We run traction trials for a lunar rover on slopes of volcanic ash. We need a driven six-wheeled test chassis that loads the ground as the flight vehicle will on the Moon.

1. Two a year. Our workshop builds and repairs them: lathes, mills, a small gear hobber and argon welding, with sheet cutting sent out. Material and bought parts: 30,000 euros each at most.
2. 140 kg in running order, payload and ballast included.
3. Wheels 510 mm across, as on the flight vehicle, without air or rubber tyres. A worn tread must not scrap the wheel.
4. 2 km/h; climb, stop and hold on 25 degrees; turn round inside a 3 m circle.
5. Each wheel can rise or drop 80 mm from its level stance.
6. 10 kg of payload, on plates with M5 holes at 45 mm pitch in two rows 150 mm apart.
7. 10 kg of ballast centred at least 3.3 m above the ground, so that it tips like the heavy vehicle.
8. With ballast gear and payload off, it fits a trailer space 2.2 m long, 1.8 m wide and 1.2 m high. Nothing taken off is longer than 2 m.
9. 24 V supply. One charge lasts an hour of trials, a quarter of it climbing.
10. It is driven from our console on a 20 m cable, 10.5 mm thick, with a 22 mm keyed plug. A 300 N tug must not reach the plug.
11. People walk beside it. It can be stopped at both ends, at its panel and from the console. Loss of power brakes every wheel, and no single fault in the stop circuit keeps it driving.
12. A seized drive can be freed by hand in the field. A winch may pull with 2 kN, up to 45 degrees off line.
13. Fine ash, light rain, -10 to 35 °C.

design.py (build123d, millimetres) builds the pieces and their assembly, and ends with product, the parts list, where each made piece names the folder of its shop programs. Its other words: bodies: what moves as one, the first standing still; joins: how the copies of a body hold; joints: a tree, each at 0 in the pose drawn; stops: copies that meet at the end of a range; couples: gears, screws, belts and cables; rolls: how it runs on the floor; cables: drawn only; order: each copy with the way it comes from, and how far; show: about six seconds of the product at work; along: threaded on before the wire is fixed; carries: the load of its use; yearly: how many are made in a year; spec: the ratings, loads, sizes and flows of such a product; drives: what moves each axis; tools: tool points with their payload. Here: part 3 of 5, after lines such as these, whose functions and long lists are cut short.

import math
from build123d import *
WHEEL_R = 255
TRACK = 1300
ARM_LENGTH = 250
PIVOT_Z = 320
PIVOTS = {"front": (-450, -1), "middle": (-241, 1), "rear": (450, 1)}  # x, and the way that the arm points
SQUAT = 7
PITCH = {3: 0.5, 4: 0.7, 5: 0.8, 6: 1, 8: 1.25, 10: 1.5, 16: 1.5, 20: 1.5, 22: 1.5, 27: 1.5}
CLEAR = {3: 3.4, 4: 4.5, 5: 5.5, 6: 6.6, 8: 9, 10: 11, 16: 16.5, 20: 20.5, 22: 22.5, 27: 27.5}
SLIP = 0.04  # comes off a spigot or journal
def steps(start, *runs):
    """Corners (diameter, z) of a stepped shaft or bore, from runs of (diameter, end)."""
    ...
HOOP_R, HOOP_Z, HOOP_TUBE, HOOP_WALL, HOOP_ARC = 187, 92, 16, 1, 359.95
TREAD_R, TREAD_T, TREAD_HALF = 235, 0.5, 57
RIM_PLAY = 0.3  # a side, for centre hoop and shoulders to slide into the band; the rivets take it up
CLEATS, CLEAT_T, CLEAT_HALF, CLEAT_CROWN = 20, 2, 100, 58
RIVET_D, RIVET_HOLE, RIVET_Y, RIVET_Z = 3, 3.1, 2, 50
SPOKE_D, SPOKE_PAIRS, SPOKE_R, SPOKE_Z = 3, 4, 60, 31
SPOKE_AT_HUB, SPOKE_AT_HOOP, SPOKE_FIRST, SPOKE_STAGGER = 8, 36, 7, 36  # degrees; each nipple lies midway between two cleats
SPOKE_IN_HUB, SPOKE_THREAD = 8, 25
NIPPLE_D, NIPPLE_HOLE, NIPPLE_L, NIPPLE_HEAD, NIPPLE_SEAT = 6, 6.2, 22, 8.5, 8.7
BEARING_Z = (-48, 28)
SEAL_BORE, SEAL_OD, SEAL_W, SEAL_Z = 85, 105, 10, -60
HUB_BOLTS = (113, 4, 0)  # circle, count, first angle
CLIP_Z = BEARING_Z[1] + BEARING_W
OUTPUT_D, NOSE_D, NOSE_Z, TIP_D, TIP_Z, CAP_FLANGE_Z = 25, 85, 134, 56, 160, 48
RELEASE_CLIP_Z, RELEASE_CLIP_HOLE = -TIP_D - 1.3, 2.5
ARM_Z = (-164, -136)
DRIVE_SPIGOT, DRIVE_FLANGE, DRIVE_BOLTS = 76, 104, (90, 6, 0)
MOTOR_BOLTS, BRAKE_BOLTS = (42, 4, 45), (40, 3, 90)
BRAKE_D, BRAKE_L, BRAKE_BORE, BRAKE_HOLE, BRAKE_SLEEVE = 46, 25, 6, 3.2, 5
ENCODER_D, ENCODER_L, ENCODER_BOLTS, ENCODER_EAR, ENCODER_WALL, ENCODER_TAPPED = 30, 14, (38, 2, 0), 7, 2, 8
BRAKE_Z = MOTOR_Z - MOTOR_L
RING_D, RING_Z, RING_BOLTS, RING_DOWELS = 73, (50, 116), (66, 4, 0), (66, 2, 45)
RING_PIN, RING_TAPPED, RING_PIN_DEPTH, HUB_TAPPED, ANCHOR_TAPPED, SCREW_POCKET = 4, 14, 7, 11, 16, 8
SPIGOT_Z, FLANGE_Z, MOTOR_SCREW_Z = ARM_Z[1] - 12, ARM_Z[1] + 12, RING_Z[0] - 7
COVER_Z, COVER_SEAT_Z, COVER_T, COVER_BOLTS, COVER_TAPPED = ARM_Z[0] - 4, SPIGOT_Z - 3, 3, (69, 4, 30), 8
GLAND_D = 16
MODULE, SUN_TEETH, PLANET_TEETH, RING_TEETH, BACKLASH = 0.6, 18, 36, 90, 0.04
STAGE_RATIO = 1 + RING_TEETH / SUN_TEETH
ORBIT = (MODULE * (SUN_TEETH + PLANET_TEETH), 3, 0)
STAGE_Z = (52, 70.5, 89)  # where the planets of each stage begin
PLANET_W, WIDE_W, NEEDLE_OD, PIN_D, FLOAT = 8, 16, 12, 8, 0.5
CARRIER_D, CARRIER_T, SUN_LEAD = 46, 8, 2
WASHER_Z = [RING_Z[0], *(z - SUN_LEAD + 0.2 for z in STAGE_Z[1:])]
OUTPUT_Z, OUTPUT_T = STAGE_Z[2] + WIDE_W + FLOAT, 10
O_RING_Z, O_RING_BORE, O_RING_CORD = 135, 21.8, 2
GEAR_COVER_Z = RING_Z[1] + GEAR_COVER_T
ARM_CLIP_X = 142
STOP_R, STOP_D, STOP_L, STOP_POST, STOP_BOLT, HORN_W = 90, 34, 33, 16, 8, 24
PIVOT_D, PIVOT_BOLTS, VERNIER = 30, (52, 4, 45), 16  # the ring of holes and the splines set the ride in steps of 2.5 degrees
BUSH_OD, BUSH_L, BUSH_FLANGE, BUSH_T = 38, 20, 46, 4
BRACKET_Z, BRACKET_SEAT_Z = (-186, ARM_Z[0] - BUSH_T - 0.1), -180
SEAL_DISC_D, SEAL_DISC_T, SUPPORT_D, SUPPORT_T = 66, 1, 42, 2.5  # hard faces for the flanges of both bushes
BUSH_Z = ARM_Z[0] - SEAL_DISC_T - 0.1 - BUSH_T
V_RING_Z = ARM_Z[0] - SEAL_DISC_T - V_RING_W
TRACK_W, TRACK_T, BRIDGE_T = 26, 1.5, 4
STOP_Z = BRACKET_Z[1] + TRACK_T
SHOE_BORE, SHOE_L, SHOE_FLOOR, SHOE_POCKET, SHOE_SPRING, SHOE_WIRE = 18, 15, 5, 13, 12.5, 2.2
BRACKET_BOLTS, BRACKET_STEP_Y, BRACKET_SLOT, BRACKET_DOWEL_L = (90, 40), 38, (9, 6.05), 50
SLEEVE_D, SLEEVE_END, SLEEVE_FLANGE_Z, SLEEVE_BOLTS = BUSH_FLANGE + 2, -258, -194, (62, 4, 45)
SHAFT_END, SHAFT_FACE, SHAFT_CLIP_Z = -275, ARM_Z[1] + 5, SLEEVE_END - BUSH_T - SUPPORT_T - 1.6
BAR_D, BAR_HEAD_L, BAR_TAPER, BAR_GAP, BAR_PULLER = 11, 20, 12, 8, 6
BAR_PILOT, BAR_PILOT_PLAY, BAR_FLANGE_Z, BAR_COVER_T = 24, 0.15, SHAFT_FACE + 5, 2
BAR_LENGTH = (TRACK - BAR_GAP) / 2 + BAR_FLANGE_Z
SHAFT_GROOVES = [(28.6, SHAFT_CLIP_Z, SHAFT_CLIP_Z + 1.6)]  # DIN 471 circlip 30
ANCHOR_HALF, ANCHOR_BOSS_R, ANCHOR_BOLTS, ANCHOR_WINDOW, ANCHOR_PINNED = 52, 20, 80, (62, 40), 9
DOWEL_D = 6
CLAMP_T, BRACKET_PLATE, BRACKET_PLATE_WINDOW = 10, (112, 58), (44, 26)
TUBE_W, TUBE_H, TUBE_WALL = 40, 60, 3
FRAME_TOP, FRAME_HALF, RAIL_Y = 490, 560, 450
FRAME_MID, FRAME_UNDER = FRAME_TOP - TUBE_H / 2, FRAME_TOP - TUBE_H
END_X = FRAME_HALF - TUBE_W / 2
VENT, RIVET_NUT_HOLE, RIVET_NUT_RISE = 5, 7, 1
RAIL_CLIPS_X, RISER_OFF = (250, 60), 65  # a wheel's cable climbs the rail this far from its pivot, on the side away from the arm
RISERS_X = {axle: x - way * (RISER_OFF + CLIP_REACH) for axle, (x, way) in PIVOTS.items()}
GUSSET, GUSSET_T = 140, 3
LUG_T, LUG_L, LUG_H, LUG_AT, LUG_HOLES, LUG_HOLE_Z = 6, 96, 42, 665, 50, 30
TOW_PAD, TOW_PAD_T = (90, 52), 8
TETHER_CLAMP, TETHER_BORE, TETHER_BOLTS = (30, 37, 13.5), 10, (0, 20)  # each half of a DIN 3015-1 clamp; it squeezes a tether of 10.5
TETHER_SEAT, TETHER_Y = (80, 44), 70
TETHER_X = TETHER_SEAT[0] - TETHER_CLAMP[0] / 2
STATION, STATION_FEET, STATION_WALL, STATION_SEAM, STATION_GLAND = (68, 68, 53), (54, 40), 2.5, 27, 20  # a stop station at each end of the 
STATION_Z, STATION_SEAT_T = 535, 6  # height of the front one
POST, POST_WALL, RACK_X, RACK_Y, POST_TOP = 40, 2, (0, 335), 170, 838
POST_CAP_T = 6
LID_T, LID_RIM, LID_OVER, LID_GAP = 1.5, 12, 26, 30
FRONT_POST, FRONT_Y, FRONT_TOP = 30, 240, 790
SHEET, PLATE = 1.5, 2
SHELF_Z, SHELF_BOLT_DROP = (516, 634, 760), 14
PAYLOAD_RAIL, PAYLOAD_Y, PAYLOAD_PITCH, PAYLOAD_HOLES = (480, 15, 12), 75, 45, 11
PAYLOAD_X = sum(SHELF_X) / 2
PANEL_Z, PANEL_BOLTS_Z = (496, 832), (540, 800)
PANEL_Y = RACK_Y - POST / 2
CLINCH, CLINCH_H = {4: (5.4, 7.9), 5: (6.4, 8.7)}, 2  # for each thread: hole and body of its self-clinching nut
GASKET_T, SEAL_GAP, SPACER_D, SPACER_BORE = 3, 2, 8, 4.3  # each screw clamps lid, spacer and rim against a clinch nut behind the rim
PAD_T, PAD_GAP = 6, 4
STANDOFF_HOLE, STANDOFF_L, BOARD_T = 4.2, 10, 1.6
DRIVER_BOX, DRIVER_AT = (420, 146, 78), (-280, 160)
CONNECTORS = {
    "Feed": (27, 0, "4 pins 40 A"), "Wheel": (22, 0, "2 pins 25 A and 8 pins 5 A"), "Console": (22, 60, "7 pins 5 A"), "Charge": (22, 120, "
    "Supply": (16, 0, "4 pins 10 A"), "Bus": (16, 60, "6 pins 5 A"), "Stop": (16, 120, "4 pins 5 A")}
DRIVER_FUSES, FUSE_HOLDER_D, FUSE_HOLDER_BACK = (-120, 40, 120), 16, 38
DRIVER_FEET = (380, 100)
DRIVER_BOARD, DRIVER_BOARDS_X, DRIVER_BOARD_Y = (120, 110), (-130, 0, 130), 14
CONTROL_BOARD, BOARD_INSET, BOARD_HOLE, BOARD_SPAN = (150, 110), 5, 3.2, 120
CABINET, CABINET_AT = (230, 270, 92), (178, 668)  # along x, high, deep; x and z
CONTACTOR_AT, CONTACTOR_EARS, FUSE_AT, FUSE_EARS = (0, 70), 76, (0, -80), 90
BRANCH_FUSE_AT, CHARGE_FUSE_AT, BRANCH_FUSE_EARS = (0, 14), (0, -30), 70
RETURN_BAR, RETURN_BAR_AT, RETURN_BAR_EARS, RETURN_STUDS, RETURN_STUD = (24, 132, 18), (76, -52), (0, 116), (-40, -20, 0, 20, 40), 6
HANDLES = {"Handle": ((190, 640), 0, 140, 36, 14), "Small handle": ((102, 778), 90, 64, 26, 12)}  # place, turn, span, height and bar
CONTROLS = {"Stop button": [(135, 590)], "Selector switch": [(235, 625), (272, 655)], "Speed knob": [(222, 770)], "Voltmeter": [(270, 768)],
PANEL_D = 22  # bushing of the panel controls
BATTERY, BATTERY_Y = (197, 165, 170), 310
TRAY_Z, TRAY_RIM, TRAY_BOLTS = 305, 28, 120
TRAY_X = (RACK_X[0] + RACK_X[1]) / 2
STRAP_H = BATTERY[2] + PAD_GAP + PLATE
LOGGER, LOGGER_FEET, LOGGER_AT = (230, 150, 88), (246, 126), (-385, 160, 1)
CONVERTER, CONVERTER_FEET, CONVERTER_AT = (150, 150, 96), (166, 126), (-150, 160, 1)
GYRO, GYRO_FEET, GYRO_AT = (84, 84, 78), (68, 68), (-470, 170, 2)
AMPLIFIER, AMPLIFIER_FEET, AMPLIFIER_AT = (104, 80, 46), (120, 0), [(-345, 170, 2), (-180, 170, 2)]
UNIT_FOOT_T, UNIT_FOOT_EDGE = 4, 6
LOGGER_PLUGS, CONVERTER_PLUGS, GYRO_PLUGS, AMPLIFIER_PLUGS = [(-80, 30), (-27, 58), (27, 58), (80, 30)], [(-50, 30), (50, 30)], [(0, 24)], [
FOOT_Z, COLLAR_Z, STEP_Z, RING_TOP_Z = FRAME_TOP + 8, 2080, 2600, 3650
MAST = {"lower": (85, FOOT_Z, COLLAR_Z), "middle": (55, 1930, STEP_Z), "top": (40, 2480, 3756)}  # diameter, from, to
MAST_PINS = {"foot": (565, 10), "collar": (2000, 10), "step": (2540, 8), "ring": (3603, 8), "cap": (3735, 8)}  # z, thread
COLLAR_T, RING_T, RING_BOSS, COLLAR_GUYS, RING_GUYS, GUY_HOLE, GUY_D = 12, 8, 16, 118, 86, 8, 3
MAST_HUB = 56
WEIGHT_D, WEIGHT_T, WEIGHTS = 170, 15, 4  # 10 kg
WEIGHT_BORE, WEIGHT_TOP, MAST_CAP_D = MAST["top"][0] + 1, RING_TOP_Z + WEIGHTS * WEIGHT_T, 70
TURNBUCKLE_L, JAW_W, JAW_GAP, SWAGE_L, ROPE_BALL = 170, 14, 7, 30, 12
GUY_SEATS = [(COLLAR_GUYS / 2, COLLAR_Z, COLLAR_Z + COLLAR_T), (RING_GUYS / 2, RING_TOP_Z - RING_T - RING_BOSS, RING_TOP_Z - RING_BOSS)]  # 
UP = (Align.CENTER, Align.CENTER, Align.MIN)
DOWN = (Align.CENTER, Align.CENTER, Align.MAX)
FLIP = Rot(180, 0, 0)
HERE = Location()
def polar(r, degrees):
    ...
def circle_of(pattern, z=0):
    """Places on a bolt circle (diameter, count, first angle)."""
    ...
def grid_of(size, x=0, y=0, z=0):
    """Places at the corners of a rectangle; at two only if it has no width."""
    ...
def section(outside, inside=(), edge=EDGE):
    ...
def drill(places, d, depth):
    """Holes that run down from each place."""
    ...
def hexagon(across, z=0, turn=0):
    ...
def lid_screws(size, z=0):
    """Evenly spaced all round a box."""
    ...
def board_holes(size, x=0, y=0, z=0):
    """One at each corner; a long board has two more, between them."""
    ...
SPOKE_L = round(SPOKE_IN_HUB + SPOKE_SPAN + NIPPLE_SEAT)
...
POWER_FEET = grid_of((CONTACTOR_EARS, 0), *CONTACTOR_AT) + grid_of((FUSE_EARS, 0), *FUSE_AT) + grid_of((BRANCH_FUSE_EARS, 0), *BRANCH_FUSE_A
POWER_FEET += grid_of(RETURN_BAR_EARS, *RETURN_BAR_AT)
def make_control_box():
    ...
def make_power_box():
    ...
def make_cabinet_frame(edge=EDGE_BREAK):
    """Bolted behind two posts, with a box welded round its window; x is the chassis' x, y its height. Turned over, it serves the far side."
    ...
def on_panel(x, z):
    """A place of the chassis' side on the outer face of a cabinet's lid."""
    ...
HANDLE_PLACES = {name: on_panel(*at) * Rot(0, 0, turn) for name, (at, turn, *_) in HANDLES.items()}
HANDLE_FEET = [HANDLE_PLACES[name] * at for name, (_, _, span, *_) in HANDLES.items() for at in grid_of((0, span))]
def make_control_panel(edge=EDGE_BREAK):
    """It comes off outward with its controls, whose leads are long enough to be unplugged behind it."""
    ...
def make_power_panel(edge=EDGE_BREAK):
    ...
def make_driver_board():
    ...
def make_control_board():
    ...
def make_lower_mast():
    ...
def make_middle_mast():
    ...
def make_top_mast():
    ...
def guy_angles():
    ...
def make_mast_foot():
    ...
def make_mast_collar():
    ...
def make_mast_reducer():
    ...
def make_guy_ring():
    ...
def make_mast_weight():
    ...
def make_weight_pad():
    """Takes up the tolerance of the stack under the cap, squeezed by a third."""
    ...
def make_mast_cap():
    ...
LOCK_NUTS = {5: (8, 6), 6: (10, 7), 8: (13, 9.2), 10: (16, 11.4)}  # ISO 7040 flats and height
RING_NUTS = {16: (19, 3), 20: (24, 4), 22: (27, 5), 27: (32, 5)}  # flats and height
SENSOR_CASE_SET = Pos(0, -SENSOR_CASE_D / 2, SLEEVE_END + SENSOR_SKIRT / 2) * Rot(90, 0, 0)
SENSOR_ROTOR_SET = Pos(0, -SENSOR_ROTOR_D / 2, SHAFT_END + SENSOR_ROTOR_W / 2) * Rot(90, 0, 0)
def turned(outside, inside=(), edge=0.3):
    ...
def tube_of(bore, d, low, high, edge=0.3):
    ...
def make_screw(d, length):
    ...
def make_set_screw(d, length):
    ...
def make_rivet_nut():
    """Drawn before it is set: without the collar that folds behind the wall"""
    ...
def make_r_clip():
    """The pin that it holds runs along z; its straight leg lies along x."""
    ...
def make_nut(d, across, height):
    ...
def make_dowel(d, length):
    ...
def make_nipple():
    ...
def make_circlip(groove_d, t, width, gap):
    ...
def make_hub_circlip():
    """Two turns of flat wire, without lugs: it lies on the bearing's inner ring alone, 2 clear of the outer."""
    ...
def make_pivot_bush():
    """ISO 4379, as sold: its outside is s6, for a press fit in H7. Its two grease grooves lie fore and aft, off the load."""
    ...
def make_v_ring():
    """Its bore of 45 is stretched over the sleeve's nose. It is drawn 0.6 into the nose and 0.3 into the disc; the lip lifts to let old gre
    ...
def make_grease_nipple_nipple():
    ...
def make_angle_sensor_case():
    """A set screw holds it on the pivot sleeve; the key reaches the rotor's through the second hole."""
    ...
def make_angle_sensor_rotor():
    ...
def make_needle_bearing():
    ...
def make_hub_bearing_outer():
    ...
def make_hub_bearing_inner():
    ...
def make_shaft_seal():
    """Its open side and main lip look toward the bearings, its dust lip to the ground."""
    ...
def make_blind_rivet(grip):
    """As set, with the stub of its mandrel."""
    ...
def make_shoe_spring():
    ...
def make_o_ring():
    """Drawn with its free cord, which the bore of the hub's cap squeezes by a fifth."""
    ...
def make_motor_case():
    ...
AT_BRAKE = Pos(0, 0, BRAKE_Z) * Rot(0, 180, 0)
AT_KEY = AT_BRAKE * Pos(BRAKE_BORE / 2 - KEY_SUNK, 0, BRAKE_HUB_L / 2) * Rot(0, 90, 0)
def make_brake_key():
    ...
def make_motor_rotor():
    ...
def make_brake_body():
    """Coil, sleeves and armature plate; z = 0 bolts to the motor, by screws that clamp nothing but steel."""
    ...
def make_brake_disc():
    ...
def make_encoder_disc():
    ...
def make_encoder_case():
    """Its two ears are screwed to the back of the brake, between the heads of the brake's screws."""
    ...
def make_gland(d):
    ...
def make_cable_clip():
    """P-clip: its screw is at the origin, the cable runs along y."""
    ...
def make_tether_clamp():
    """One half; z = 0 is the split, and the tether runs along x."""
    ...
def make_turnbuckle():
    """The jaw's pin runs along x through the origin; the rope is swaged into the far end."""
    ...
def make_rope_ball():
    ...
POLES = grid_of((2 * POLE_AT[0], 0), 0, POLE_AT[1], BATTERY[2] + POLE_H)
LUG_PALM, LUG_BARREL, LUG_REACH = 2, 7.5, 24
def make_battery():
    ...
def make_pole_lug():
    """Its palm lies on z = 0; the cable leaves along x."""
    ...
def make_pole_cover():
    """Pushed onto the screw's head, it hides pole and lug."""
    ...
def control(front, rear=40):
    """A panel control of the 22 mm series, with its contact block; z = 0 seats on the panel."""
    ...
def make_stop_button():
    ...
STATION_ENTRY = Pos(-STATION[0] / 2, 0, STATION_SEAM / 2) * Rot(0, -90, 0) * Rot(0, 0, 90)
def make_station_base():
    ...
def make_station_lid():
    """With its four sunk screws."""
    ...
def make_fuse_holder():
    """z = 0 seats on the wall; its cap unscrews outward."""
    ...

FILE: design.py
def bar_switch(collar, bar):
    with BuildPart() as switch:
        add(control([(collar, 10), (collar - 6, 15)]))
        with BuildSketch(Plane.XY.offset(15)):
            SlotOverall(bar, 9, rotation=60)
        extrude(amount=14)
    return switch.part


SOCKET_FACE, SOCKET_BARREL = 3, 12
PLUG_L = 48


def make_socket(kind):
    d, key, _ = CONNECTORS[kind]
    mouth = SOCKET_FACE + SOCKET_BARREL
    with BuildPart() as socket:
        revolve(section(steps(-18, (d - 5, -11), (d, 0), (d + 6, SOCKET_FACE), (d, mouth))), Axis.Z)
        drill([Pos(0, 0, mouth)], d - 6, 8)
        drill([Pos(*polar(d / 2 - 3, key), mouth)], 2.4, 8)  # the way for the plug's key
    return socket.part


def make_plug(d):
    """z = 0 is the mouth of its coupling ring; its keyed insert isn't drawn"""
    return turned(steps(0, (d + 6, 17), (d - 1, 36), (round(0.7 * d), PLUG_L)), steps(0, (d, SOCKET_BARREL - 1)), 1)


def make_dust_cap():
    return turned(steps(0, (28, 18)), steps(0, (PANEL_D, SOCKET_BARREL - 1)), 1)


def make_clinch_nut(d):
    hole, body = CLINCH[d]
    return turned(steps(-0.9, (hole, 0), (body, CLINCH_H)), steps(-0.9, (d, CLINCH_H)), 0)


def make_handle(name):
    _, _, span, height, bar = HANDLES[name]
    with BuildPart() as handle:
        with BuildLine(Plane.YZ) as bow:
            FilletPolyline((-span / 2, 0), (-span / 2, height), (span / 2, height), (span / 2, 0), radius=bar + 2)
        with BuildSketch():
            with Locations((0, -span / 2)):
                Circle(bar / 2)
        sweep(path=bow.line)
        drill([at * FLIP for at in grid_of((0, span))], 5, 11)
    return handle.part

def receptacles(size, plugs):
    """On the near face of an instrument."""
    return [Pos(x, -size[1] / 2, z) * Rot(90, 0, 0) for x, z in plugs]


def instrument(size, feet, plugs, ribs=0):
    """A cased unit with a lid seam, a foot plate that is screwed down from above, and its receptacles."""
    with BuildPart() as unit:
        Box(*size, align=UP)
        fillet(unit.edges().filter_by(Axis.Z), 8)
        with BuildSketch(Plane.XY.offset(size[2] - 9)):
            Rectangle(*size[:2])
            RectangleRounded(size[0] - 3, size[1] - 3, 7, mode=Mode.SUBTRACT)
        extrude(amount=1.5, mode=Mode.SUBTRACT)
        if ribs:
            with Locations((0, 0, 12)), GridLocations(12, size[1], ribs, 2):
                Box(5, 10, size[2] - 30, align=UP, mode=Mode.SUBTRACT)
        with Locations(*receptacles(size, plugs)):
            Cylinder(PANEL_D / 2, SOCKET_BARREL, align=UP)
        with BuildSketch():
            RectangleRounded(feet[0] + 2 * UNIT_FOOT_EDGE, size[1] - 2, 5)
        extrude(amount=UNIT_FOOT_T)
        drill(grid_of(feet, z=UNIT_FOOT_T), CLEAR[5], UNIT_FOOT_T)
    return unit.part


def make_gyro():
    with BuildPart() as gyro:
        Cylinder(GYRO[0] / 2, GYRO[2], align=UP)
        fillet(gyro.edges().group_by(Axis.Z)[-1], 26)
        with BuildSketch():
            RectangleRounded(GYRO[0] + 2, GYRO[1] + 2, 8)
        extrude(amount=UNIT_FOOT_T)
        with Locations(*receptacles(GYRO, GYRO_PLUGS)):
            Cylinder(PANEL_D / 2, 2 * SOCKET_BARREL)
        drill(grid_of(GYRO_FEET, z=UNIT_FOOT_T), CLEAR[5], UNIT_FOOT_T)
    return gyro.part


STUD_GAP, STUD_L, CONTACTOR_H, FUSE_H = 30, 12, 50, 26


def switchgear(ears, width, height):
    """A contactor or fuse holder: tapped feet, and two studs on top."""
    with BuildPart() as unit:
        with BuildSketch():
            RectangleRounded(ears + 16, 20, 6)
        extrude(amount=12)
        with BuildSketch():
            RectangleRounded(ears - 20, width, 8)
        extrude(amount=height)
        with Locations(*grid_of((STUD_GAP, 0), z=height)):
            Cylinder(4, STUD_L, align=UP)
        drill([at * FLIP for at in grid_of((ears, 0))], 5, 10)
    return unit.part


def make_return_bar():
    """A copper bar with five studs, on an insulating base with tapped feet."""
    with BuildPart() as bar:
        with BuildSketch():
            RectangleRounded(*RETURN_BAR[:2], 6)
        extrude(amount=RETURN_BAR[2] - 4)
        Box(16, RETURN_STUDS[-1] - RETURN_STUDS[0] + 16, RETURN_BAR[2], align=UP)
        with Locations(*[(0, y, RETURN_BAR[2]) for y in RETURN_STUDS]):
            Cylinder(RETURN_STUD / 2, STUD_L, align=UP)
        drill([at * FLIP for at in grid_of(RETURN_BAR_EARS)], 5, 10)
    return bar.part


def make_lid_pillar():
    with BuildPart() as pillar:
        extrude(hexagon(13), LID_GAP)
        Cylinder(3, 8, align=DOWN)
        drill([Pos(0, 0, LID_GAP)], 6, 12)
    return pillar.part


# ---------------------------------------------------------------- places
BODY = Pos(0, 0, WHEEL_R) * Rot(0, SQUAT, 0) * Pos(0, 0, -WHEEL_R)
SIDES = {"left": -1, "right": 1}


def spin(degrees):
    return Rot(0, 0, degrees)


def lift(z):
    return Pos(0, 0, z)


class Corner:
    """One sprung motor-wheel: where its links and gears stand, with the wheel on the ground."""

    def __init__(self, axle, hand, number):
        x, way = PIVOTS[axle]
        self.axle, self.name, self.number, self.side = axle, f"{axle} {hand}", number, SIDES[hand]
        self.sense = -self.side * way  # 1 if turning about the outboard axis lifts the wheel
        height = (BODY * Pos(x, 0, PIVOT_Z)).position.Z - WHEEL_R
        self.droop = math.degrees(math.asin(height / ARM_LENGTH)) - way * SQUAT
        angle = -self.droop if self.sense > 0 else 180 + self.droop
        self.pivot = BODY * Location(Plane((x, self.side * TRACK / 2, PIVOT_Z), x_dir=(-self.side, 0, 0), z_dir=(0, self.side, 0)))
        self.arm = self.pivot * spin(angle)
        self.drive = self.arm * Pos(ARM_LENGTH, 0, 0)
        slip = (angle + FLANGE_SPLINE_TURN + SPLINE_STEP / 2) % SPLINE_STEP - SPLINE_STEP / 2
        self.bar = self.pivot * spin(slip / 2)  # untwisted, it shares out the play of its two splines
        self.swing = self.arm * lift(sum(ARM_Z) / 2) * (HERE if self.sense > 0 else FLIP)
        self.horn = self.arm * Pos(HORN_END.position.X, self.sense * HORN_END.position.Y, STOP_Z)
        turns = [-90 - self.side * SQUAT - angle]  # a cleat stands on the ground
        for _ in STAGE_Z:
            turns.insert(0, (STAGE_RATIO * turns[0] + 180 / SUN_TEETH) % 360)
        self.rotor, *self.carriers = [self.drive * spin(turn) for turn in turns]
        self.wheel = self.carriers[-1]
        self.planets = [[self.drive * spin(a) * Pos(ORBIT[0] / 2, 0, z) * spin(-a * RING_TEETH / PLANET_TEETH) for a in (turn, turn + 120, turn + 240)] for turn, z in zip(turns[1:], STAGE_Z)]

    def copies(self, piece, each=1, *which):
        """Names of this corner's copies of a piece that every corner has `each` times."""
        return [f"{piece}-{self.number * each + k + 1}" for k in (which or range(each))]

    def copy(self, piece):
        return self.copies(piece)[0]


CORNERS = [Corner(axle, hand, 2 * i + j) for i, axle in enumerate(PIVOTS) for j, hand in enumerate(SIDES)]
ON_PIVOT, ON_ARM, ON_DRIVE, ON_WHEEL, ON_ROTOR = ([getattr(c, link) for c in CORNERS] for link in ("pivot", "arm", "drive", "wheel", "rotor"))
ON_CARRIER = [c.carriers[k] * lift(STAGE_Z[k] + PLANET_W + FLOAT) for c in CORNERS for k in (0, 1)]
ON_PLANET = [at for c in CORNERS for stage in c.planets[:2] for at in stage]
ON_WIDE_PLANET = [at for c in CORNERS for at in c.planets[2]]
ON_BODY = [BODY]


def each(frames, *places):
    """Every place in every frame."""
    return [frame * at for frame in frames for at in (places or [HERE])]


def under(places):
    return [at * FLIP for at in places]


def mirrored(x, y, z):
    """Near and far place of a unit whose near face looks outward."""
    return [BODY * Pos(x, -y, z), BODY * Pos(x, y, z) * spin(180)]


ON_SLEEVE = [c.pivot * spin(90 - 90 * c.sense) for c in CORNERS]  # the grease nipple points along the arm
ON_ARM_CLIP = [c.arm * Pos(ARM_CLIP_X, 0, ARM_Z[0]) * FLIP * spin(90 * c.sense) for c in CORNERS]
UPRIGHT = Rot(90, 0, 0)
ON_RAIL = [BODY * Pos(0, -RAIL_Y, FRAME_MID), BODY * Pos(0, RAIL_Y, FRAME_MID) * FLIP]
ON_ANCHOR = [BODY * Pos(x, 0, PIVOT_Z) * UPRIGHT for x, _ in PIVOTS.values()]
ON_GUY = [BODY * spin(a) for a in guy_angles()]
ON_LUG = each(ON_GUY, Pos(LUG_AT, 0, FRAME_TOP + GUSSET_T) * UPRIGHT)
ON_TOW = [BODY * spin(turn) * Pos(FRAME_HALF, 0, FRAME_MID) for turn in (180, 0)]
ON_TETHER_SEAT = [BODY * Pos(FRAME_HALF - TUBE_W, TETHER_Y, FRAME_TOP)]
ON_SHELF = [BODY * lift(z) for z in SHELF_Z]
ON_TRAY = mirrored(TRAY_X, BATTERY_Y, TRAY_Z)
ON_DRIVER = mirrored(*DRIVER_AT, SHELF_Z[0])
ON_PANEL = [BODY * Pos(0, -PANEL_Y, 0) * UPRIGHT, BODY * Pos(0, PANEL_Y, 0) * spin(180) * UPRIGHT]
ON_CABINET = [at * Pos(way * CABINET_AT[0], CABINET_AT[1], -PLATE - CABINET[2]) for at, way in zip(ON_PANEL, (1, -1))]
CONTROL_BOX, POWER_BOX = ON_CABINET
ON_DRIVER_RIM, ON_CABINET_RIM = each(ON_DRIVER, lift(DRIVER_BOX[2] + PLATE)), each(ON_CABINET, lift(CABINET[2] + PLATE))
CONTROL_LID, POWER_LID = each(ON_CABINET_RIM, lift(SEAL_GAP))
ON_LID_NUT = each(ON_DRIVER_RIM, *lid_screws(DRIVER_BOX)) + each(ON_CABINET_RIM, *lid_screws(CABINET))
ON_POLE = each(ON_TRAY, *[lift(PLATE) * at * spin(90) for at in POLES])
ON_UNIT = {name: [at for x, y, shelf in places for at in mirrored(x, y, SHELF_Z[shelf])] for name, places in (("Logger", [LOGGER_AT]), ("Converter", [CONVERTER_AT]), ("Gyro", [GYRO_AT]), ("Amplifier", AMPLIFIER_AT))}
UNITS = {"Logger": (LOGGER, LOGGER_FEET, LOGGER_PLUGS), "Converter": (CONVERTER, CONVERTER_FEET, CONVERTER_PLUGS), "Gyro": (GYRO, GYRO_FEET, GYRO_PLUGS), "Amplifier": (AMPLIFIER, AMPLIFIER_FEET, AMPLIFIER_PLUGS)}
ON_DRIVER_BOARD = each(ON_DRIVER, *[Pos(x, DRIVER_BOARD_Y, STANDOFF_L) for x in DRIVER_BOARDS_X])
ON_STANDOFF = each(ON_DRIVER, *DRIVER_STANDOFFS) + each([CONTROL_BOX], *board_holes(CONTROL_BOARD))
ON_CONTROL = {name: [CONTROL_LID * on_panel(*at) for at in places] for name, places in CONTROLS.items()}
ON_ISOLATOR, ON_FUSE_HOLDER = each([POWER_BOX], *ISOLATOR_PLACE), each(ON_DRIVER, *DRIVER_FUSE_PLACES)
ON_STATION = [BODY * Pos(-END_X - FRONT_POST / 2 - SHEET, 0, STATION_Z) * Rot(0, -90, 0) * spin(90), BODY * Pos(END_X, 0, FRAME_TOP + STATION_SEAT_T) * spin(90)]
ON_PAYLOAD_RAIL = each(ON_SHELF[-1:], *grid_of((0, 2 * PAYLOAD_Y), PAYLOAD_X))
ON_UNIT_FOOT = [at for name in UNITS for at in each(ON_UNIT[name], *grid_of(UNITS[name][1]))]
ON_UNIT_PLUG = [at for name in UNITS for at in each(ON_UNIT[name], *[face * lift(1) for face in receptacles(UNITS[name][0], UNITS[name][2])])]

# Every socket: what carries it, its kind, its place, and the wall behind its flange.
SOCKETS = [(c.name, "Wheel", c.drive * lift(COVER_Z) * FLIP, COVER_T) for c in CORNERS]
SOCKETS += [(f"Driver box-{k + 1}", kind, box * at, SHEET) for k, box in enumerate(ON_DRIVER) for kind, at in DRIVER_SOCKET_PLACES]
SOCKETS += [(name, kind, box * at, SHEET) for name, box, places in (("Control box-1", CONTROL_BOX, CONTROL_SOCKETS), ("Power box-1", POWER_BOX, POWER_SOCKETS)) for kind, at in places]
CAPPED = ("Console", "Charge")


def on_socket(*kinds):
    return [at for _, kind, at, _ in SOCKETS if kind in kinds]


def behind_sockets(d):
    return [at * lift(-wall) * FLIP for _, kind, at, wall in SOCKETS if CONNECTORS[kind][0] == d]


ON_PLUG = lift(SOCKET_FACE + 1)
ON_RISER = [BODY * Location(Plane((RISERS_X[c.axle], c.side * (RAIL_Y - TUBE_W / 2), FRAME_MID), x_dir=(-PIVOTS[c.axle][1], 0, 0), z_dir=(0, -c.side, 0))) for c in CORNERS]
ON_RAIL_CLIP = [BODY * Pos(x, side * RAIL_Y, FRAME_TOP) * spin(90 * side) for side in SIDES.values() for x in RAIL_CLIPS_X]
ON_FRAME_CLIP = ON_RISER + ON_RAIL_CLIP
ON_POST = each(ON_BODY, *POST_PLACES)
LID_Z = POST_TOP + POST_CAP_T + LID_T

# Through bolts, each from the face under its head, with the grip to its nut.
FRONT_BOLTS = [BODY * Pos(-END_X - FRONT_POST / 2 - SHEET, side * FRONT_Y, z - SHELF_BOLT_DROP) * Rot(0, -90, 0) for z in SHELF_Z for side in (-1, 1)]
REAR_BOLTS = [BODY * Pos(POST / 2, side * RACK_Y, z - SHELF_BOLT_DROP) * Rot(0, 90, 0) for z in SHELF_Z for side in (-1, 1)]
PANEL_BOLTS = [at * Pos(way * x, z, POST) for at, way in zip(ON_PANEL, (1, -1)) for x in RACK_X for z in PANEL_BOLTS_Z]
TRAY_BOLT_PLACES = each(ON_TRAY, *[spin(turn) * Pos(TRAY_L / 2 + TUBE_W, y, FRAME_MID - TRAY_Z) * Rot(0, 90, 0) for turn in (0, 180) for y in (-TRAY_BOLTS / 2, TRAY_BOLTS / 2)])
TETHER_GRIP = STATION_SEAT_T + 2 * TETHER_CLAMP[2]
TETHER_BOLT_PLACES = each(ON_TETHER_SEAT, *grid_of(TETHER_BOLTS, TETHER_X, 0, TETHER_GRIP))
STRAP_BOLTS = each(ON_TRAY, *under(grid_of(STRAP_HOLES)))
MAST_BOLTS = {name: BODY * Pos(d / 2, 0, MAST_PINS[name][0]) * Rot(0, 90, 0) for name, d in (("foot", MAST["lower"][0]), ("collar", MAST["lower"][0]), ("step", MAST["middle"][0]), ("ring", MAST_HUB), ("cap", MAST_HUB))}


def nuts_of(bolts, grip):
    return [at * lift(-grip) * FLIP for at in bolts]


def guy_line(frame, upper):
    """Places of a guy's turnbuckle, of the mouth of its hole in the collar or the guy ring, and of the ball that holds it there."""
    r, below, top = GUY_SEATS[upper]
    pin = Vector(LUG_AT + (LUG_HOLES if upper else -LUG_HOLES) / 2, 0, FRAME_TOP + GUSSET_T + LUG_HOLE_Z)
    mouth = Vector(r + (GUY_HOLE - GUY_D) / 2 - 0.5, 0, below)
    ball = Vector(r, 0, top + math.sqrt(ROPE_BALL**2 - GUY_HOLE**2) / 2)
    return [frame * Location(Plane(at, x_dir=(0, 1, 0), z_dir=along)) for at, along in ((pin, mouth - pin), (mouth, ball - mouth), (ball, ball - mouth))]


GUY_LINES = [guy_line(frame, upper) for frame in ON_GUY for upper in (0, 1)]
ON_TURNBUCKLE, _, ON_ROPE_BALL = zip(*GUY_LINES)
ON_BRACKET_PLATE = each(ON_PIVOT, Pos(0, FRAME_MID - PIVOT_Z, BRACKET_SEAT_Z - TUBE_W) * FLIP)
ON_ANCHOR_PLATE = each(ON_ANCHOR, ANCHOR_TOP * lift(TUBE_H))
ON_RELEASE_CLIP = each(ON_WHEEL, RELEASE * lift(RELEASE_CLIP_Z) * spin(90))
JAW_BOLTS = each(ON_TURNBUCKLE, Pos(JAW_W / 2, 0, 0) * Rot(0, 90, 0))


def copies(piece, frames, *places):
    return [piece.moved(at) for at in each(frames, *places)]


if __name__ == "__main__":
    assembly = Compound(children=[
        *copies(make_rail(), ON_RAIL),  # Rail
        *copies(make_spine(), ON_BODY, lift(FRAME_MID)),  # Spine
        *copies(make_end_member(), ON_BODY, *[Pos(x, 0, FRAME_MID) * spin(90) for x in (-END_X, END_X)]),  # End member
        *copies(make_cross_member(), ON_BODY, *[Pos(x, side * RAIL_Y / 2, FRAME_MID) * spin(90 * side) for x in RACK_X for side in (-1, 1)]),  # Cross member
        *copies(make_corner_gusset(), ON_BODY, *[Pos(a * (FRAME_HALF - 5), b * (RAIL_Y + 15), FRAME_TOP) * spin(turn) for a, b, turn in ((1, 1, 180), (-1, 1, 270), (-1, -1, 0), (1, -1, 90))]),  # Corner gusset
        *copies(make_guy_lug(), ON_LUG),  # Guy lug
        *copies(make_tow_pad(), ON_TOW, Location(Plane.YZ)),  # Tow pad
        *copies(make_tow_eye(), ON_TOW, Pos(TOW_PAD_T, 0, 0)),  # Tow eye
        *copies(make_tether_seat(), ON_TETHER_SEAT),  # Tether seat
        *copies(make_tether_clamp(), ON_TETHER_SEAT, *[Pos(TETHER_X, 0, STATION_SEAT_T + TETHER_CLAMP[2]) * turn for turn in (FLIP, HERE)]),  # Tether clamp
        *copies(make_screw(6, 45), TETHER_BOLT_PLACES),  # Tether bolt
        *copies(make_nut(6, *LOCK_NUTS[6]), nuts_of(TETHER_BOLT_PLACES, TETHER_GRIP)),  # Tether nut
        *copies(make_station_seat(), ON_BODY, Pos(END_X, 0, FRAME_TOP)),  # Station seat
        *copies(make_mast_foot(), ON_BODY),  # Mast foot
        *copies(make_front_post(), ON_BODY, *grid_of((0, 2 * FRONT_Y), -END_X)),  # Front post
        *copies(make_middle_post(), ON_POST[:2]),  # Middle post
        *copies(make_rear_post(), ON_POST[2:]),  # Rear post
        *copies(make_front_post_tube(), FRONT_BOLTS, lift(-SHEET)),  # Front post tube
        *copies(make_rack_post_tube(), REAR_BOLTS + PANEL_BOLTS),  # Rack post tube
        *copies(make_cross_member_tube(), TRAY_BOLT_PLACES),  # Cross member tube
        *copies(make_post_cap(), ON_POST, lift(POST_TOP)),  # Post cap
        *copies(make_bar_anchor(), ON_ANCHOR),  # Bar anchor
        *copies(make_anchor_plate(), ON_ANCHOR_PLATE),  # Anchor plate
        *copies(make_screw(8, 80), ON_ANCHOR_PLATE, *grid_of((ANCHOR_BOLTS, 0), z=CLAMP_T)),  # Anchor screw
        *copies(make_dowel(DOWEL_D, 12), ON_ANCHOR, ANCHOR_TOP * lift(-8)),  # Anchor dowel

        *copies(make_pivot_bracket(), ON_PIVOT),  # Pivot bracket
        *copies(make_bracket_plate(), ON_BRACKET_PLATE),  # Bracket plate
        *copies(make_screw(8, 60), ON_BRACKET_PLATE, *grid_of(BRACKET_BOLTS, z=CLAMP_T)),  # Bracket screw
        *copies(make_dowel(DOWEL_D, BRACKET_DOWEL_L), ON_PIVOT, Pos(0, FRAME_MID - PIVOT_Z, BRACKET_SEAT_Z - TUBE_W - 1)),  # Bracket dowel
        *copies(make_pivot_sleeve(), ON_SLEEVE),  # Pivot sleeve
        *copies(make_grease_nipple_nipple(), ON_SLEEVE, GREASE_SEAT),  # Grease nipple
        *copies(make_screw(6, 20), ON_PIVOT, *under(circle_of(SLEEVE_BOLTS, SLEEVE_FLANGE_Z))),  # Sleeve screw
        *copies(make_pivot_bush(), ON_PIVOT, lift(BUSH_Z), lift(SLEEVE_END) * FLIP),  # Pivot bush
        *copies(make_v_ring(), ON_PIVOT, lift(V_RING_Z)),  # Pivot seal
        *copies(make_seal_disc(), ON_ARM, lift(ARM_Z[0] - SEAL_DISC_T)),  # Seal disc
        *copies(tube_of(PIVOT_D + 0.1, SUPPORT_D, 0, SUPPORT_T, 0), ON_ARM, lift(SLEEVE_END - BUSH_T - SUPPORT_T - 0.05)),  # Pivot washer
        *copies(make_damper_track(), ON_PIVOT, lift(BRACKET_Z[1])),  # Damper track
        *copies(make_stop_post(), ON_PIVOT, *stop_places(STOP_Z)),  # Stop post
        *copies(make_stop_rubber(), ON_PIVOT, *stop_places(STOP_Z)),  # Stop rubber
        *copies(make_damper_bridge(), ON_PIVOT, lift(STOP_Z + STOP_L)),  # Damper bridge
        *copies(make_screw(STOP_BOLT, 55), ON_PIVOT, *stop_places(STOP_Z + STOP_L + BRIDGE_T)),  # Stop screw
        *copies(make_swing_arm(), [c.swing for c in CORNERS]),  # Swing arm
        *copies(make_damper_shoe(), [c.horn for c in CORNERS], HERE, lift(STOP_L) * FLIP),  # Damper shoe
        *copies(make_shoe_spring(), [c.horn for c in CORNERS], lift(SHOE_FLOOR)),  # Damper spring
        *copies(make_pivot_shaft(), ON_ARM),  # Pivot shaft
        *copies(make_bar_flange(), ON_ARM),  # Bar flange
        *copies(make_bar_cover(), ON_ARM, lift(BAR_FLANGE_Z)),  # Bar cover
        *copies(make_screw(6, 30), ON_ARM, *circle_of(PIVOT_BOLTS, BAR_FLANGE_Z + BAR_COVER_T)),  # Pivot screw
        *copies(make_circlip(SHAFT_GROOVES[0][0], 1.5, 3.5, 4.2), ON_ARM, lift(SHAFT_CLIP_Z + 0.05)),  # Pivot circlip
        *copies(make_torsion_bar(), [c.bar for c in CORNERS], lift(BAR_FLANGE_Z - BAR_LENGTH)),  # Torsion bar
        *copies(make_screw(BAR_PULLER, 12), ON_ARM, lift(BAR_FLANGE_Z + BAR_COVER_T)),  # Bar screw
        *copies(make_angle_sensor_case(), ON_PIVOT),  # Angle sensor case
        *copies(make_angle_sensor_rotor(), ON_PIVOT),  # Angle sensor rotor
        *copies(make_set_screw(4, 6), ON_PIVOT, SENSOR_CASE_SET),  # Sensor case screw
        *copies(make_set_screw(4, 8), ON_PIVOT, SENSOR_ROTOR_SET * lift(-SLIP / 2)),  # Sensor rotor screw

        *copies(make_drive_housing(), ON_DRIVE),  # Drive housing
        *copies(make_wear_sleeve(), ON_DRIVE),  # Wear sleeve
        *copies(make_drive_cover(), ON_DRIVE),  # Drive cover
        *copies(make_screw(3, 10), ON_DRIVE, *under(circle_of(COVER_BOLTS, COVER_SEAT_Z))),  # Cover screw
        *copies(make_screw(6, 40), ON_DRIVE, *under(circle_of(DRIVE_BOLTS, ARM_Z[0]))),  # Drive screw
        *copies(make_motor_case(), ON_DRIVE),  # Motor case
        *copies(make_motor_rotor(), ON_ROTOR),  # Motor rotor
        *copies(make_screw(4, 20), ON_DRIVE, *circle_of(MOTOR_BOLTS, MOTOR_SCREW_Z)),  # Motor screw
        *copies(make_brake_body(), ON_DRIVE, AT_BRAKE),  # Brake body
        *copies(make_brake_disc(), ON_ROTOR, AT_BRAKE),  # Brake disc
        *copies(make_encoder_case(), ON_DRIVE, AT_BRAKE * lift(BRAKE_L)),  # Encoder case
        *copies(make_encoder_disc(), ON_ROTOR, AT_BRAKE * lift(BRAKE_L)),  # Encoder disc
        *copies(make_brake_key(), ON_ROTOR, AT_KEY),  # Brake key
        *copies(make_screw(3, 30), ON_DRIVE, *under(circle_of(BRAKE_BOLTS, BRAKE_Z - BRAKE_L))),  # Brake screw
        *copies(make_screw(3, 8), ON_DRIVE, *under(circle_of(ENCODER_BOLTS, BRAKE_Z - BRAKE_L - ENCODER_WALL))),  # Encoder screw
        *copies(make_motor_pinion(), ON_ROTOR),  # Motor pinion
        *copies(make_set_screw(3, 4), ON_ROTOR, PINION_SET * lift(-0.5)),  # Pinion set screw
        *copies(make_ring_gear(), ON_DRIVE),  # Ring gear
        *copies(make_dowel(RING_PIN, 12), ON_DRIVE, *circle_of(RING_DOWELS, RING_Z[0] - 6)),  # Ring dowel
        *copies(make_thrust_washer(), ON_DRIVE, *[lift(z) for z in WASHER_Z]),  # Thrust washer
        *copies(make_carrier(), ON_CARRIER),  # Carrier
        *copies(make_sun(), ON_CARRIER[0::2], lift(CARRIER_T)),  # Sun
        *copies(make_wide_sun(), ON_CARRIER[1::2], lift(CARRIER_T)),  # Wide sun
        *copies(tube_of(0, PIN_D, -PLANET_W, CARRIER_T), ON_CARRIER, *circle_of(ORBIT)),  # Planet pin
        *copies(tube_of(0, PIN_D, -WIDE_W, OUTPUT_T), ON_WHEEL, *circle_of(ORBIT, OUTPUT_Z)),  # Long planet pin
        *copies(make_planet(), ON_PLANET),  # Planet
        *copies(make_wide_planet(), ON_WIDE_PLANET),  # Wide planet
        *copies(make_needle_bearing(), ON_PLANET),  # Needle bearing
        *copies(make_needle_bearing(), ON_WIDE_PLANET, HERE, lift(PLANET_W)),  # Output needle bearing
        *copies(make_output_shaft(), ON_WHEEL),  # Output shaft
        *copies(make_o_ring(), ON_WHEEL, lift(O_RING_Z)),  # Output O-ring
        *copies(make_gear_cover(), ON_DRIVE, lift(RING_Z[1])),  # Gear cover
        *copies(make_screw(4, 80), ON_DRIVE, *circle_of(RING_BOLTS, GEAR_COVER_Z)),  # Ring screw

        *copies(make_hub_bearing_outer(), ON_WHEEL, *[lift(z) for z in BEARING_Z]),  # Hub bearing outer
        *copies(make_hub_bearing_inner(), ON_DRIVE, *[lift(z) for z in BEARING_Z]),  # Hub bearing inner
        *copies(make_shaft_seal(), ON_WHEEL, lift(SEAL_Z)),  # Hub seal
        *copies(make_hub_circlip(), ON_DRIVE, lift(CLIP_Z + 0.08)),  # Hub circlip

        *copies(make_hub_shell(), ON_WHEEL),  # Hub shell
        *copies(make_hub_cap(), ON_WHEEL),  # Hub cap
        *copies(make_screw(5, 16), ON_WHEEL, *circle_of(HUB_BOLTS, CAP_FLANGE_Z)),  # Hub screw
        *copies(make_release_pin(), ON_WHEEL, RELEASE),  # Release pin
        *copies(make_r_clip(), ON_RELEASE_CLIP),  # Release clip
        *copies(make_side_hoop(), ON_WHEEL, HERE, spin(2 * SPOKE_FIRST + SPOKE_STAGGER) * FLIP),  # Side hoop
        *copies(make_centre_hoop(), ON_WHEEL, spin(HOOP_SEAM)),  # Centre hoop
        *copies(make_tread_shoulder(), ON_WHEEL, HERE, spin(2 * math.degrees(RIVET_Y / TREAD_R)) * FLIP),  # Tread shoulder
        *copies(make_tread_mesh(), ON_WHEEL),  # Tread mesh
        *copies(make_cleat(), ON_WHEEL, *AT_CLEAT),  # Cleat
        *copies(make_blind_rivet(CLEAT_T + 2 * TREAD_T + RIM_PLAY), ON_WHEEL, *rivets(RIVET_Z, -RIVET_Z)),  # Tread rivet
        *copies(make_blind_rivet(CLEAT_T + TREAD_T + RIM_PLAY + HOOP_WALL + 0.2), ON_WHEEL, *rivets(0)),  # Hoop rivet
        *copies(make_spoke(), ON_WHEEL, *[at * lift(-SPOKE_IN_HUB) for at in AT_HUB]),  # Spoke
        *copies(make_nipple(), ON_WHEEL, *[at * lift(NIPPLE_SEAT) for at in AT_HOOP]),  # Nipple
        *copies(make_cable_clip(), ON_ARM_CLIP),  # Arm clip
        *copies(make_screw(5, 10), ON_ARM_CLIP, lift(1.6)),  # Arm clip screw
        *copies(make_rivet_nut(), ON_FRAME_CLIP),  # Rivet nut
        *copies(make_cable_clip(), ON_FRAME_CLIP, lift(RIVET_NUT_RISE)),  # Frame clip
        *copies(make_screw(5, 16), ON_FRAME_CLIP, lift(RIVET_NUT_RISE + 1.6)),  # Frame clip screw

        *copies(make_battery_tray(), ON_TRAY),  # Battery tray
        *copies(make_screw(6, 50), TRAY_BOLT_PLACES),  # Tray bolt
        *copies(make_nut(6, *LOCK_NUTS[6]), nuts_of(TRAY_BOLT_PLACES, TUBE_W + PLATE)),  # Tray nut
        *copies(make_battery(), ON_TRAY, lift(PLATE)),  # Battery
        *copies(make_battery_strap(), ON_TRAY, lift(PLATE + STRAP_H) * FLIP),  # Battery strap
        *copies(make_battery_pad(), ON_TRAY, lift(STRAP_H - PAD_T)),  # Battery pad
        *copies(make_pole_lug(), ON_POLE),  # Pole lug
        *copies(make_screw(6, 10), ON_POLE, lift(LUG_PALM)),  # Pole screw
        *copies(make_pole_cover(), ON_POLE),  # Pole cover
        *copies(make_screw(6, 14), STRAP_BOLTS),  # Strap bolt
        *copies(make_nut(6, *LOCK_NUTS[6]), nuts_of(STRAP_BOLTS, 2 * PLATE)),  # Strap nut
        *copies(make_front_panel(), ON_BODY, Pos(-END_X - FRONT_POST / 2, 0, 0) * spin(-90) * UPRIGHT),  # Front panel
        *copies(make_clinch_nut(4), ON_STATION[:1], *under(grid_of(STATION_FEET, z=-SHEET))),  # Station nut
        *copies(make_station_base(), ON_STATION),  # Stop station base
        *copies(make_screw(4, 8), ON_STATION, *grid_of(STATION_FEET, z=STATION_WALL)),  # Station screw
        *copies(make_station_lid(), ON_STATION),  # Stop station lid
        *copies(make_stop_button(), ON_STATION, lift(STATION[2])),  # Stop station button
        *copies(make_gland(STATION_GLAND), ON_STATION, STATION_ENTRY),  # Station gland
        *copies(make_shelf(), ON_SHELF[:-1]),  # Shelf
        *copies(make_top_shelf(), ON_SHELF[-1:]),  # Top shelf
        *copies(make_payload_rail(), ON_PAYLOAD_RAIL),  # Payload rail
        *copies(make_screw(5, 10), ON_SHELF[-1:], *nuts_of(PAYLOAD_FEET, SHEET)),  # Payload rail screw
        *copies(make_screw(5, 40), FRONT_BOLTS),  # Front shelf bolt
        *copies(make_nut(5, *LOCK_NUTS[5]), nuts_of(FRONT_BOLTS, FRONT_POST + 2 * SHEET)),  # Front shelf nut
        *copies(make_screw(5, 50), REAR_BOLTS),  # Rear shelf bolt
        *copies(make_nut(5, *LOCK_NUTS[5]), nuts_of(REAR_BOLTS, POST + SHEET)),  # Rear shelf nut
        *copies(make_driver_box(), ON_DRIVER),  # Driver box
        *copies(make_clinch_nut(5), ON_DRIVER, *grid_of(DRIVER_FEET, z=SHEET)),  # Box nut
        *copies(make_screw(5, 8), ON_DRIVER, *under(grid_of(DRIVER_FEET, z=-SHEET))),  # Box screw
        *copies(make_driver_rim(), ON_DRIVER_RIM, lift(-PLATE)),  # Driver rim
        *copies(make_driver_gasket(), ON_DRIVER_RIM),  # Driver gasket
        *copies(make_driver_lid(), ON_DRIVER_RIM, lift(SEAL_GAP)),  # Driver lid
        *copies(make_control_box(), [CONTROL_BOX]),  # Control box
        *copies(make_power_box(), [POWER_BOX]),  # Power box
        *copies(make_cabinet_frame(), [ON_PANEL[0] * lift(-PLATE), ON_PANEL[1] * Rot(0, 180, 0)]),  # Cabinet frame
        *copies(make_cabinet_gasket(), ON_CABINET_RIM),  # Cabinet gasket
        *copies(make_control_panel(), [CONTROL_LID]),  # Control panel
        *copies(make_power_panel(), [POWER_LID]),  # Power panel
        *copies(make_screw(5, 50), PANEL_BOLTS),  # Panel bolt
        *copies(make_nut(5, *LOCK_NUTS[5]), nuts_of(PANEL_BOLTS, POST + PLATE)),  # Panel nut
        *copies(make_clinch_nut(4), nuts_of(ON_LID_NUT, PLATE)),  # Lid nut
        *copies(tube_of(SPACER_BORE, SPACER_D, 0, SEAL_GAP, 0), ON_LID_NUT),  # Lid spacer
        *copies(make_screw(4, 10), ON_LID_NUT, lift(SEAL_GAP + PLATE)),  # Lid screw
        *copies(tube_of(3, STANDOFF_HOLE, 0, STANDOFF_L, 0), ON_STANDOFF),  # Standoff
        *copies(make_screw(3, 8), ON_STANDOFF, lift(STANDOFF_L + BOARD_T)),  # Board screw
        *copies(make_driver_board(), ON_DRIVER_BOARD),  # Driver board
        *copies(make_control_board(), [CONTROL_BOX], lift(STANDOFF_L)),  # Control board
        *copies(make_socket("Feed"), on_socket("Feed")),  # Feed socket
        *copies(make_socket("Wheel"), on_socket("Wheel")),  # Wheel socket
        *copies(make_socket("Console"), on_socket("Console")),  # Console socket
        *copies(make_socket("Charge"), on_socket("Charge")),  # Charge socket
        *copies(make_socket("Supply"), on_socket("Supply")),  # Supply socket
        *copies(make_socket("Bus"), on_socket("Bus")),  # Bus socket
        *copies(make_socket("Stop"), on_socket("Stop")),  # Stop socket
        *copies(make_nut(27, *RING_NUTS[27]), behind_sockets(27)),  # Large socket nut
        *copies(make_nut(22, *RING_NUTS[22]), behind_sockets(22)),  # Socket nut
        *copies(make_nut(16, *RING_NUTS[16]), behind_sockets(16)),  # Small socket nut
        *copies(make_plug(CONNECTORS["Feed"][0]), on_socket("Feed"), ON_PLUG),  # Feed plug
        *copies(make_plug(CONNECTORS["Wheel"][0]), on_socket("Wheel"), ON_PLUG),  # Wheel plug
        *copies(make_plug(CONNECTORS["Supply"][0]), on_socket("Supply"), ON_PLUG),  # Supply plug
        *copies(make_plug(CONNECTORS["Bus"][0]), on_socket("Bus"), ON_PLUG),  # Bus plug
        *copies(make_plug(CONNECTORS["Stop"][0]), on_socket("Stop"), ON_PLUG),  # Stop plug
        *copies(make_plug(PANEL_D), ON_UNIT_PLUG),  # Instrument plug
        *copies(make_dust_cap(), on_socket(*CAPPED), ON_PLUG),  # Dust cap
        *copies(make_fuse_holder(), ON_FUSE_HOLDER),  # Drive fuse
        *copies(make_nut(FUSE_HOLDER_D, *RING_NUTS[FUSE_HOLDER_D]), nuts_of(ON_FUSE_HOLDER, SHEET)),  # Fuse nut
        *copies(make_gland(GLAND_D), [POWER_BOX], *POWER_GLANDS),  # Battery gland
        *copies(make_nut(GLAND_D, *RING_NUTS[GLAND_D]), nuts_of(each([POWER_BOX], *POWER_GLANDS), SHEET)),  # Gland nut
        *copies(switchgear(CONTACTOR_EARS, 48, CONTACTOR_H), [POWER_BOX], Pos(*CONTACTOR_AT, SHEET)),  # Contactor
        *copies(switchgear(FUSE_EARS, 28, FUSE_H), [POWER_BOX], Pos(*FUSE_AT, SHEET)),  # Main fuse
        *copies(switchgear(BRANCH_FUSE_EARS, 22, FUSE_H), [POWER_BOX], Pos(*BRANCH_FUSE_AT, SHEET)),  # Branch fuse
        *copies(switchgear(BRANCH_FUSE_EARS, 22, FUSE_H), [POWER_BOX], Pos(*CHARGE_FUSE_AT, SHEET)),  # Charge fuse
        *copies(make_return_bar(), [POWER_BOX], Pos(*RETURN_BAR_AT, SHEET)),  # Return bar
        *copies(make_screw(5, 10), [POWER_BOX], *under(POWER_FEET)),  # Switchgear screw
        *copies(make_stop_button(), ON_CONTROL["Stop button"]),  # Stop button
        *copies(bar_switch(30, 32), ON_CONTROL["Selector switch"]),  # Selector switch
        *copies(control([(30, 8), (22, 26)]), ON_CONTROL["Speed knob"]),  # Speed knob
        *copies(control([(44, 14), (38, 15)]), ON_CONTROL["Voltmeter"]),  # Voltmeter
        *copies(control([(28, 5), (22, 14)]), ON_CONTROL["Ready lamp"]),  # Ready lamp
        *copies(bar_switch(48, 56), ON_ISOLATOR),  # Isolator
        *copies(make_nut(PANEL_D, *RING_NUTS[PANEL_D]), nuts_of([at for places in ON_CONTROL.values() for at in places], PLATE) + nuts_of(ON_ISOLATOR, SHEET)),  # Control nut
        *copies(make_handle("Handle"), [CONTROL_LID], HANDLE_PLACES["Handle"]),  # Handle
        *copies(make_handle("Small handle"), [CONTROL_LID], HANDLE_PLACES["Small handle"]),  # Small handle
        *copies(make_screw(5, 10), [CONTROL_LID], *nuts_of(HANDLE_FEET, PLATE)),  # Handle screw
        *copies(instrument(*UNITS["Logger"]), ON_UNIT["Logger"]),  # Logger
        *copies(instrument(*UNITS["Converter"], ribs=5), ON_UNIT["Converter"]),  # Converter
        *copies(make_gyro(), ON_UNIT["Gyro"]),  # Gyro
        *copies(instrument(*UNITS["Amplifier"]), ON_UNIT["Amplifier"]),  # Amplifier
        *copies(make_clinch_nut(5), nuts_of(ON_UNIT_FOOT, SHEET)),  # Instrument nut
        *copies(make_screw(5, 10), ON_UNIT_FOOT, lift(UNIT_FOOT_T)),  # Instrument screw
        *copies(make_rack_lid(), ON_BODY, lift(LID_Z), lift(LID_Z + LID_GAP + LID_T)),  # Rack lid
        *copies(make_lid_pillar(), ON_POST, lift(LID_Z)),  # Lid pillar
        *copies(make_screw(6, 10), ON_POST, lift(LID_Z + LID_GAP + LID_T)),  # Rack screw

        *copies(make_lower_mast(), ON_BODY),  # Lower mast
        *copies(make_mast_collar(), ON_BODY),  # Mast collar
        *copies(make_middle_mast(), ON_BODY),  # Middle mast
        *copies(make_mast_reducer(), ON_BODY),  # Mast reducer
        *copies(make_top_mast(), ON_BODY),  # Top mast
        *copies(make_guy_ring(), ON_BODY),  # Guy ring
        *copies(make_mast_weight(), ON_BODY, *[lift(RING_TOP_Z + k * WEIGHT_T) for k in range(WEIGHTS)]),  # Mast weight
        *copies(make_weight_pad(), ON_BODY, lift(WEIGHT_TOP)),  # Weight pad
        *copies(make_mast_cap(), ON_BODY),  # Mast cap
        *copies(make_screw(10, 100), [MAST_BOLTS["foot"], MAST_BOLTS["collar"]]),  # Lower mast bolt
        *copies(make_nut(10, *LOCK_NUTS[10]), nuts_of([MAST_BOLTS["foot"], MAST_BOLTS["collar"]], MAST["lower"][0])),  # Lower mast nut
        *copies(make_screw(8, 70), [MAST_BOLTS[name] for name in ("step", "ring", "cap")]),  # Upper mast bolt
        *copies(make_nut(8, *LOCK_NUTS[8]), nuts_of([MAST_BOLTS["step"]], MAST["middle"][0]) + nuts_of([MAST_BOLTS["ring"], MAST_BOLTS["cap"]], MAST_HUB)),  # Upper mast nut
        *copies(make_turnbuckle(), ON_TURNBUCKLE),  # Turnbuckle
        *copies(make_rope_ball(), ON_ROPE_BALL),  # Rope ball
        *copies(make_screw(6, 25), JAW_BOLTS),  # Jaw bolt
        *copies(make_nut(6, *LOCK_NUTS[6]), nuts_of(JAW_BOLTS, JAW_W)),  # Jaw nut
    ])

# ---------------------------------------------------------------- product
ALLOY, STRONG, FOLDING = "aluminium 6061-T6", "aluminium 7075-T6", "aluminium 5052-H32"
TITANIUM, GEAR_STEEL, ALLOY_STEEL = "titanium grade 2", "case-hardening steel 16MnCr5", "alloy steel 42CrMo4"
WHITE, DARK, BRIGHT = "white paint", "#26282a paint", "aluminium"


def made(material, finish, *names, **more):
    return {name: {"folder": name.lower().replace(" ", "_"), "material": material, "finish": finish, **more} for name in names}


def standard(size, *names):
    return {name: {"bought": size} for name in names}


def unit(title, material, finish, grams, *threads, **more):
    return {"bought": title, "material": material, "finish": finish, "grams": grams, **({"threads": list(threads)} if threads else {}), **more}


def thread(d, start, end, male=False, at=HERE):
    """Along z of the place `at`."""
    return {"male": male, "d": d, "pitch": PITCH[d], "from": spot(at, 0, 0, start), "to": spot(at, 0, 0, end)}


def spot(frame, *point):
    return [round(v, 4) for v in (frame * Pos(*point)).position]


def way(frame, *direction):
    return [round(v, 6) for v in ((frame * Pos(*direction)).position - frame.position).normalized()]


def tapped_feet(size):
    return [thread(5, 0, 10, at=at) for at in grid_of(size)]


def handle_unit(name, grams):
    span = HANDLES[name][2]
    return {name: unit(f"bow handle {span} mm, M5, aluminium", "aluminium", BRIGHT, grams, *tapped_feet((0, span)))}


def instrument_unit(name, title, finish, grams):
    size, _, plugs = UNITS[name]
    return {name: unit(title, "aluminium", finish, grams, *[thread(PANEL_D, 0, SOCKET_BARREL, True, at) for at in receptacles(size, plugs)])}


MOTOR = "brushed DC motor 24 V 200 W, ironless rotor, 5700 rpm, 0.4 N m rated, 38.5 mN m/A, 50 x 108, two shaft ends, with thermistor"
BRAKE = "spring-applied brake 0.5 N m, 24 V, bore 6, 46 x 25, back tapped for an encoder"
ENCODER = "magnetic kit encoder 5 V, 64 counts, bore 6, 30 x 14, metal case with two ears"
ANGLE_SENSOR = "hollow-shaft Hall angle sensor 5 V, bore 30, potted, held by set screws"
HUB_BEARING = "deep groove ball bearing 61816 C4, 80 x 100 x 10, 13 kN"
RIVET = unit("blind rivet 3 x 8, dome, stainless, grip 3 to 5", "stainless steel 304", "stainless steel", 0.5, set=True)
NEEDLES = unit("drawn cup needle bearing HK0808, 8 x 12 x 8", "bearing steel 100Cr6", "bright steel", 2.7)
P_CLIP = unit("cushioned loop clamp for 8 mm cable, M5", "zinc steel", "zinc steel", 6)
BUSHING = thread(PANEL_D, 0, -13, True)
STOP_STATION = "enclosed mushroom stop button 68 x 68 x 53, two break contacts 24 V 6 A, IP65"


def ring_nut(d, grams):
    return unit(f"lock nut M{d} x 1.5, brass", "brass", "nickel", grams, thread(d, 0, RING_NUTS[d][1]))


def connector(kind):
    """The socket of a circuit, and the plug that fits no other."""
    d, key, contacts = CONNECTORS[kind]
    shell = f"keyed circular connector, {d} mm, key at {key} degrees, {contacts}"
    pieces = {f"{kind} socket": unit(f"{shell}, panel socket", "aluminium", "nickel", round(d * d / 17), thread(d, 0, -11, True), thread(d, SOCKET_FACE, SOCKET_FACE + SOCKET_BARREL, True))}
    if kind not in CAPPED:
        pieces[f"{kind} plug"] = unit(f"{shell}, cable plug with coupling ring", "aluminium", "nickel", round(d * d / 14), thread(d, 0, SOCKET_BARREL - 1))
    return pieces


PIECES = {
    **made(ALLOY, WHITE, "Rail", "Spine", "End member", "Cross member", "Corner gusset", "Guy lug", "Tow eye", "Mast foot", "Front post", "Middle post", "Rear post"),
    **made(ALLOY, WHITE, "Front post tube", "Rack post tube", "Cross member tube"),
    **made(ALLOY, WHITE, "Post cap", threads=[thread(6, 0, POST_CAP_T)]),
    **made(ALLOY, WHITE, "Station seat", "Tether seat", "Tow pad"),
    **made(ALLOY, WHITE, "Lower mast", "Middle mast", "Top mast"),
    **made(ALLOY, BRIGHT, "Mast collar", "Mast reducer", "Guy ring", "Mast cap", "Pivot bracket", "Bracket plate", "Anchor plate", "Pivot sleeve", "Drive cover", "Payload rail"),
    **made(FOLDING, BRIGHT, "Bar cover"),
    **made(STRONG, BRIGHT, "Swing arm", "Bar anchor", "Drive housing"),
    **made(ALLOY, BRIGHT, "Hub shell", threads=[thread(SPOKE_D, 0, -SPOKE_TAPPED, at=at) for at in SPOKE_SEATS]),
    **made(ALLOY, BRIGHT, "Hub cap"),
    **made("stainless steel 304", "stainless steel", "Release pin", "Stop post", "Damper track", "Damper bridge"),
    **made("stainless steel 420", "ground steel", "Wear sleeve"),
    **made("phenolic laminate", "#5a3a22 plastic", "Damper shoe"),
    **made("stainless steel 304", "stainless steel", "Spoke", threads=[thread(SPOKE_D, 0, SPOKE_TAPPED, True), thread(SPOKE_D, SPOKE_L, SPOKE_L - SPOKE_THREAD, True)]),
    **made(TITANIUM, "#e4e4e0 metal", "Side hoop", "Centre hoop", "Cleat"),
    **made(TITANIUM, "#2c2c2e metal", "Tread shoulder"),
    **made("stainless spring steel 301", "#2c2c2e metal", "Tread mesh"),
    **made("stainless spring steel 301", "stainless steel", "Seal disc"),
    **made(GEAR_STEEL, "steel", "Motor pinion", "Sun", "Wide sun", "Planet", "Wide planet"),
    **made(ALLOY_STEEL, "steel", "Ring gear", "Carrier", "Output shaft"),
    **made(ALLOY_STEEL, "blackened steel", "Pivot shaft", "Bar flange"),
    **made("spring steel", DARK, "Torsion bar"),
    **made("phosphor bronze", "bronze", "Thrust washer", "Gear cover"),
    **made("mild steel S235", DARK, "Mast weight"),
    **made("rubber NR", "black rubber", "Stop rubber"),
    **made("foam", "black rubber", "Driver gasket", "Cabinet gasket", "Battery pad", "Weight pad"),  # closed-cell EPDM
    **made(FOLDING, WHITE, "Front panel", "Shelf", "Top shelf", "Rack lid"),
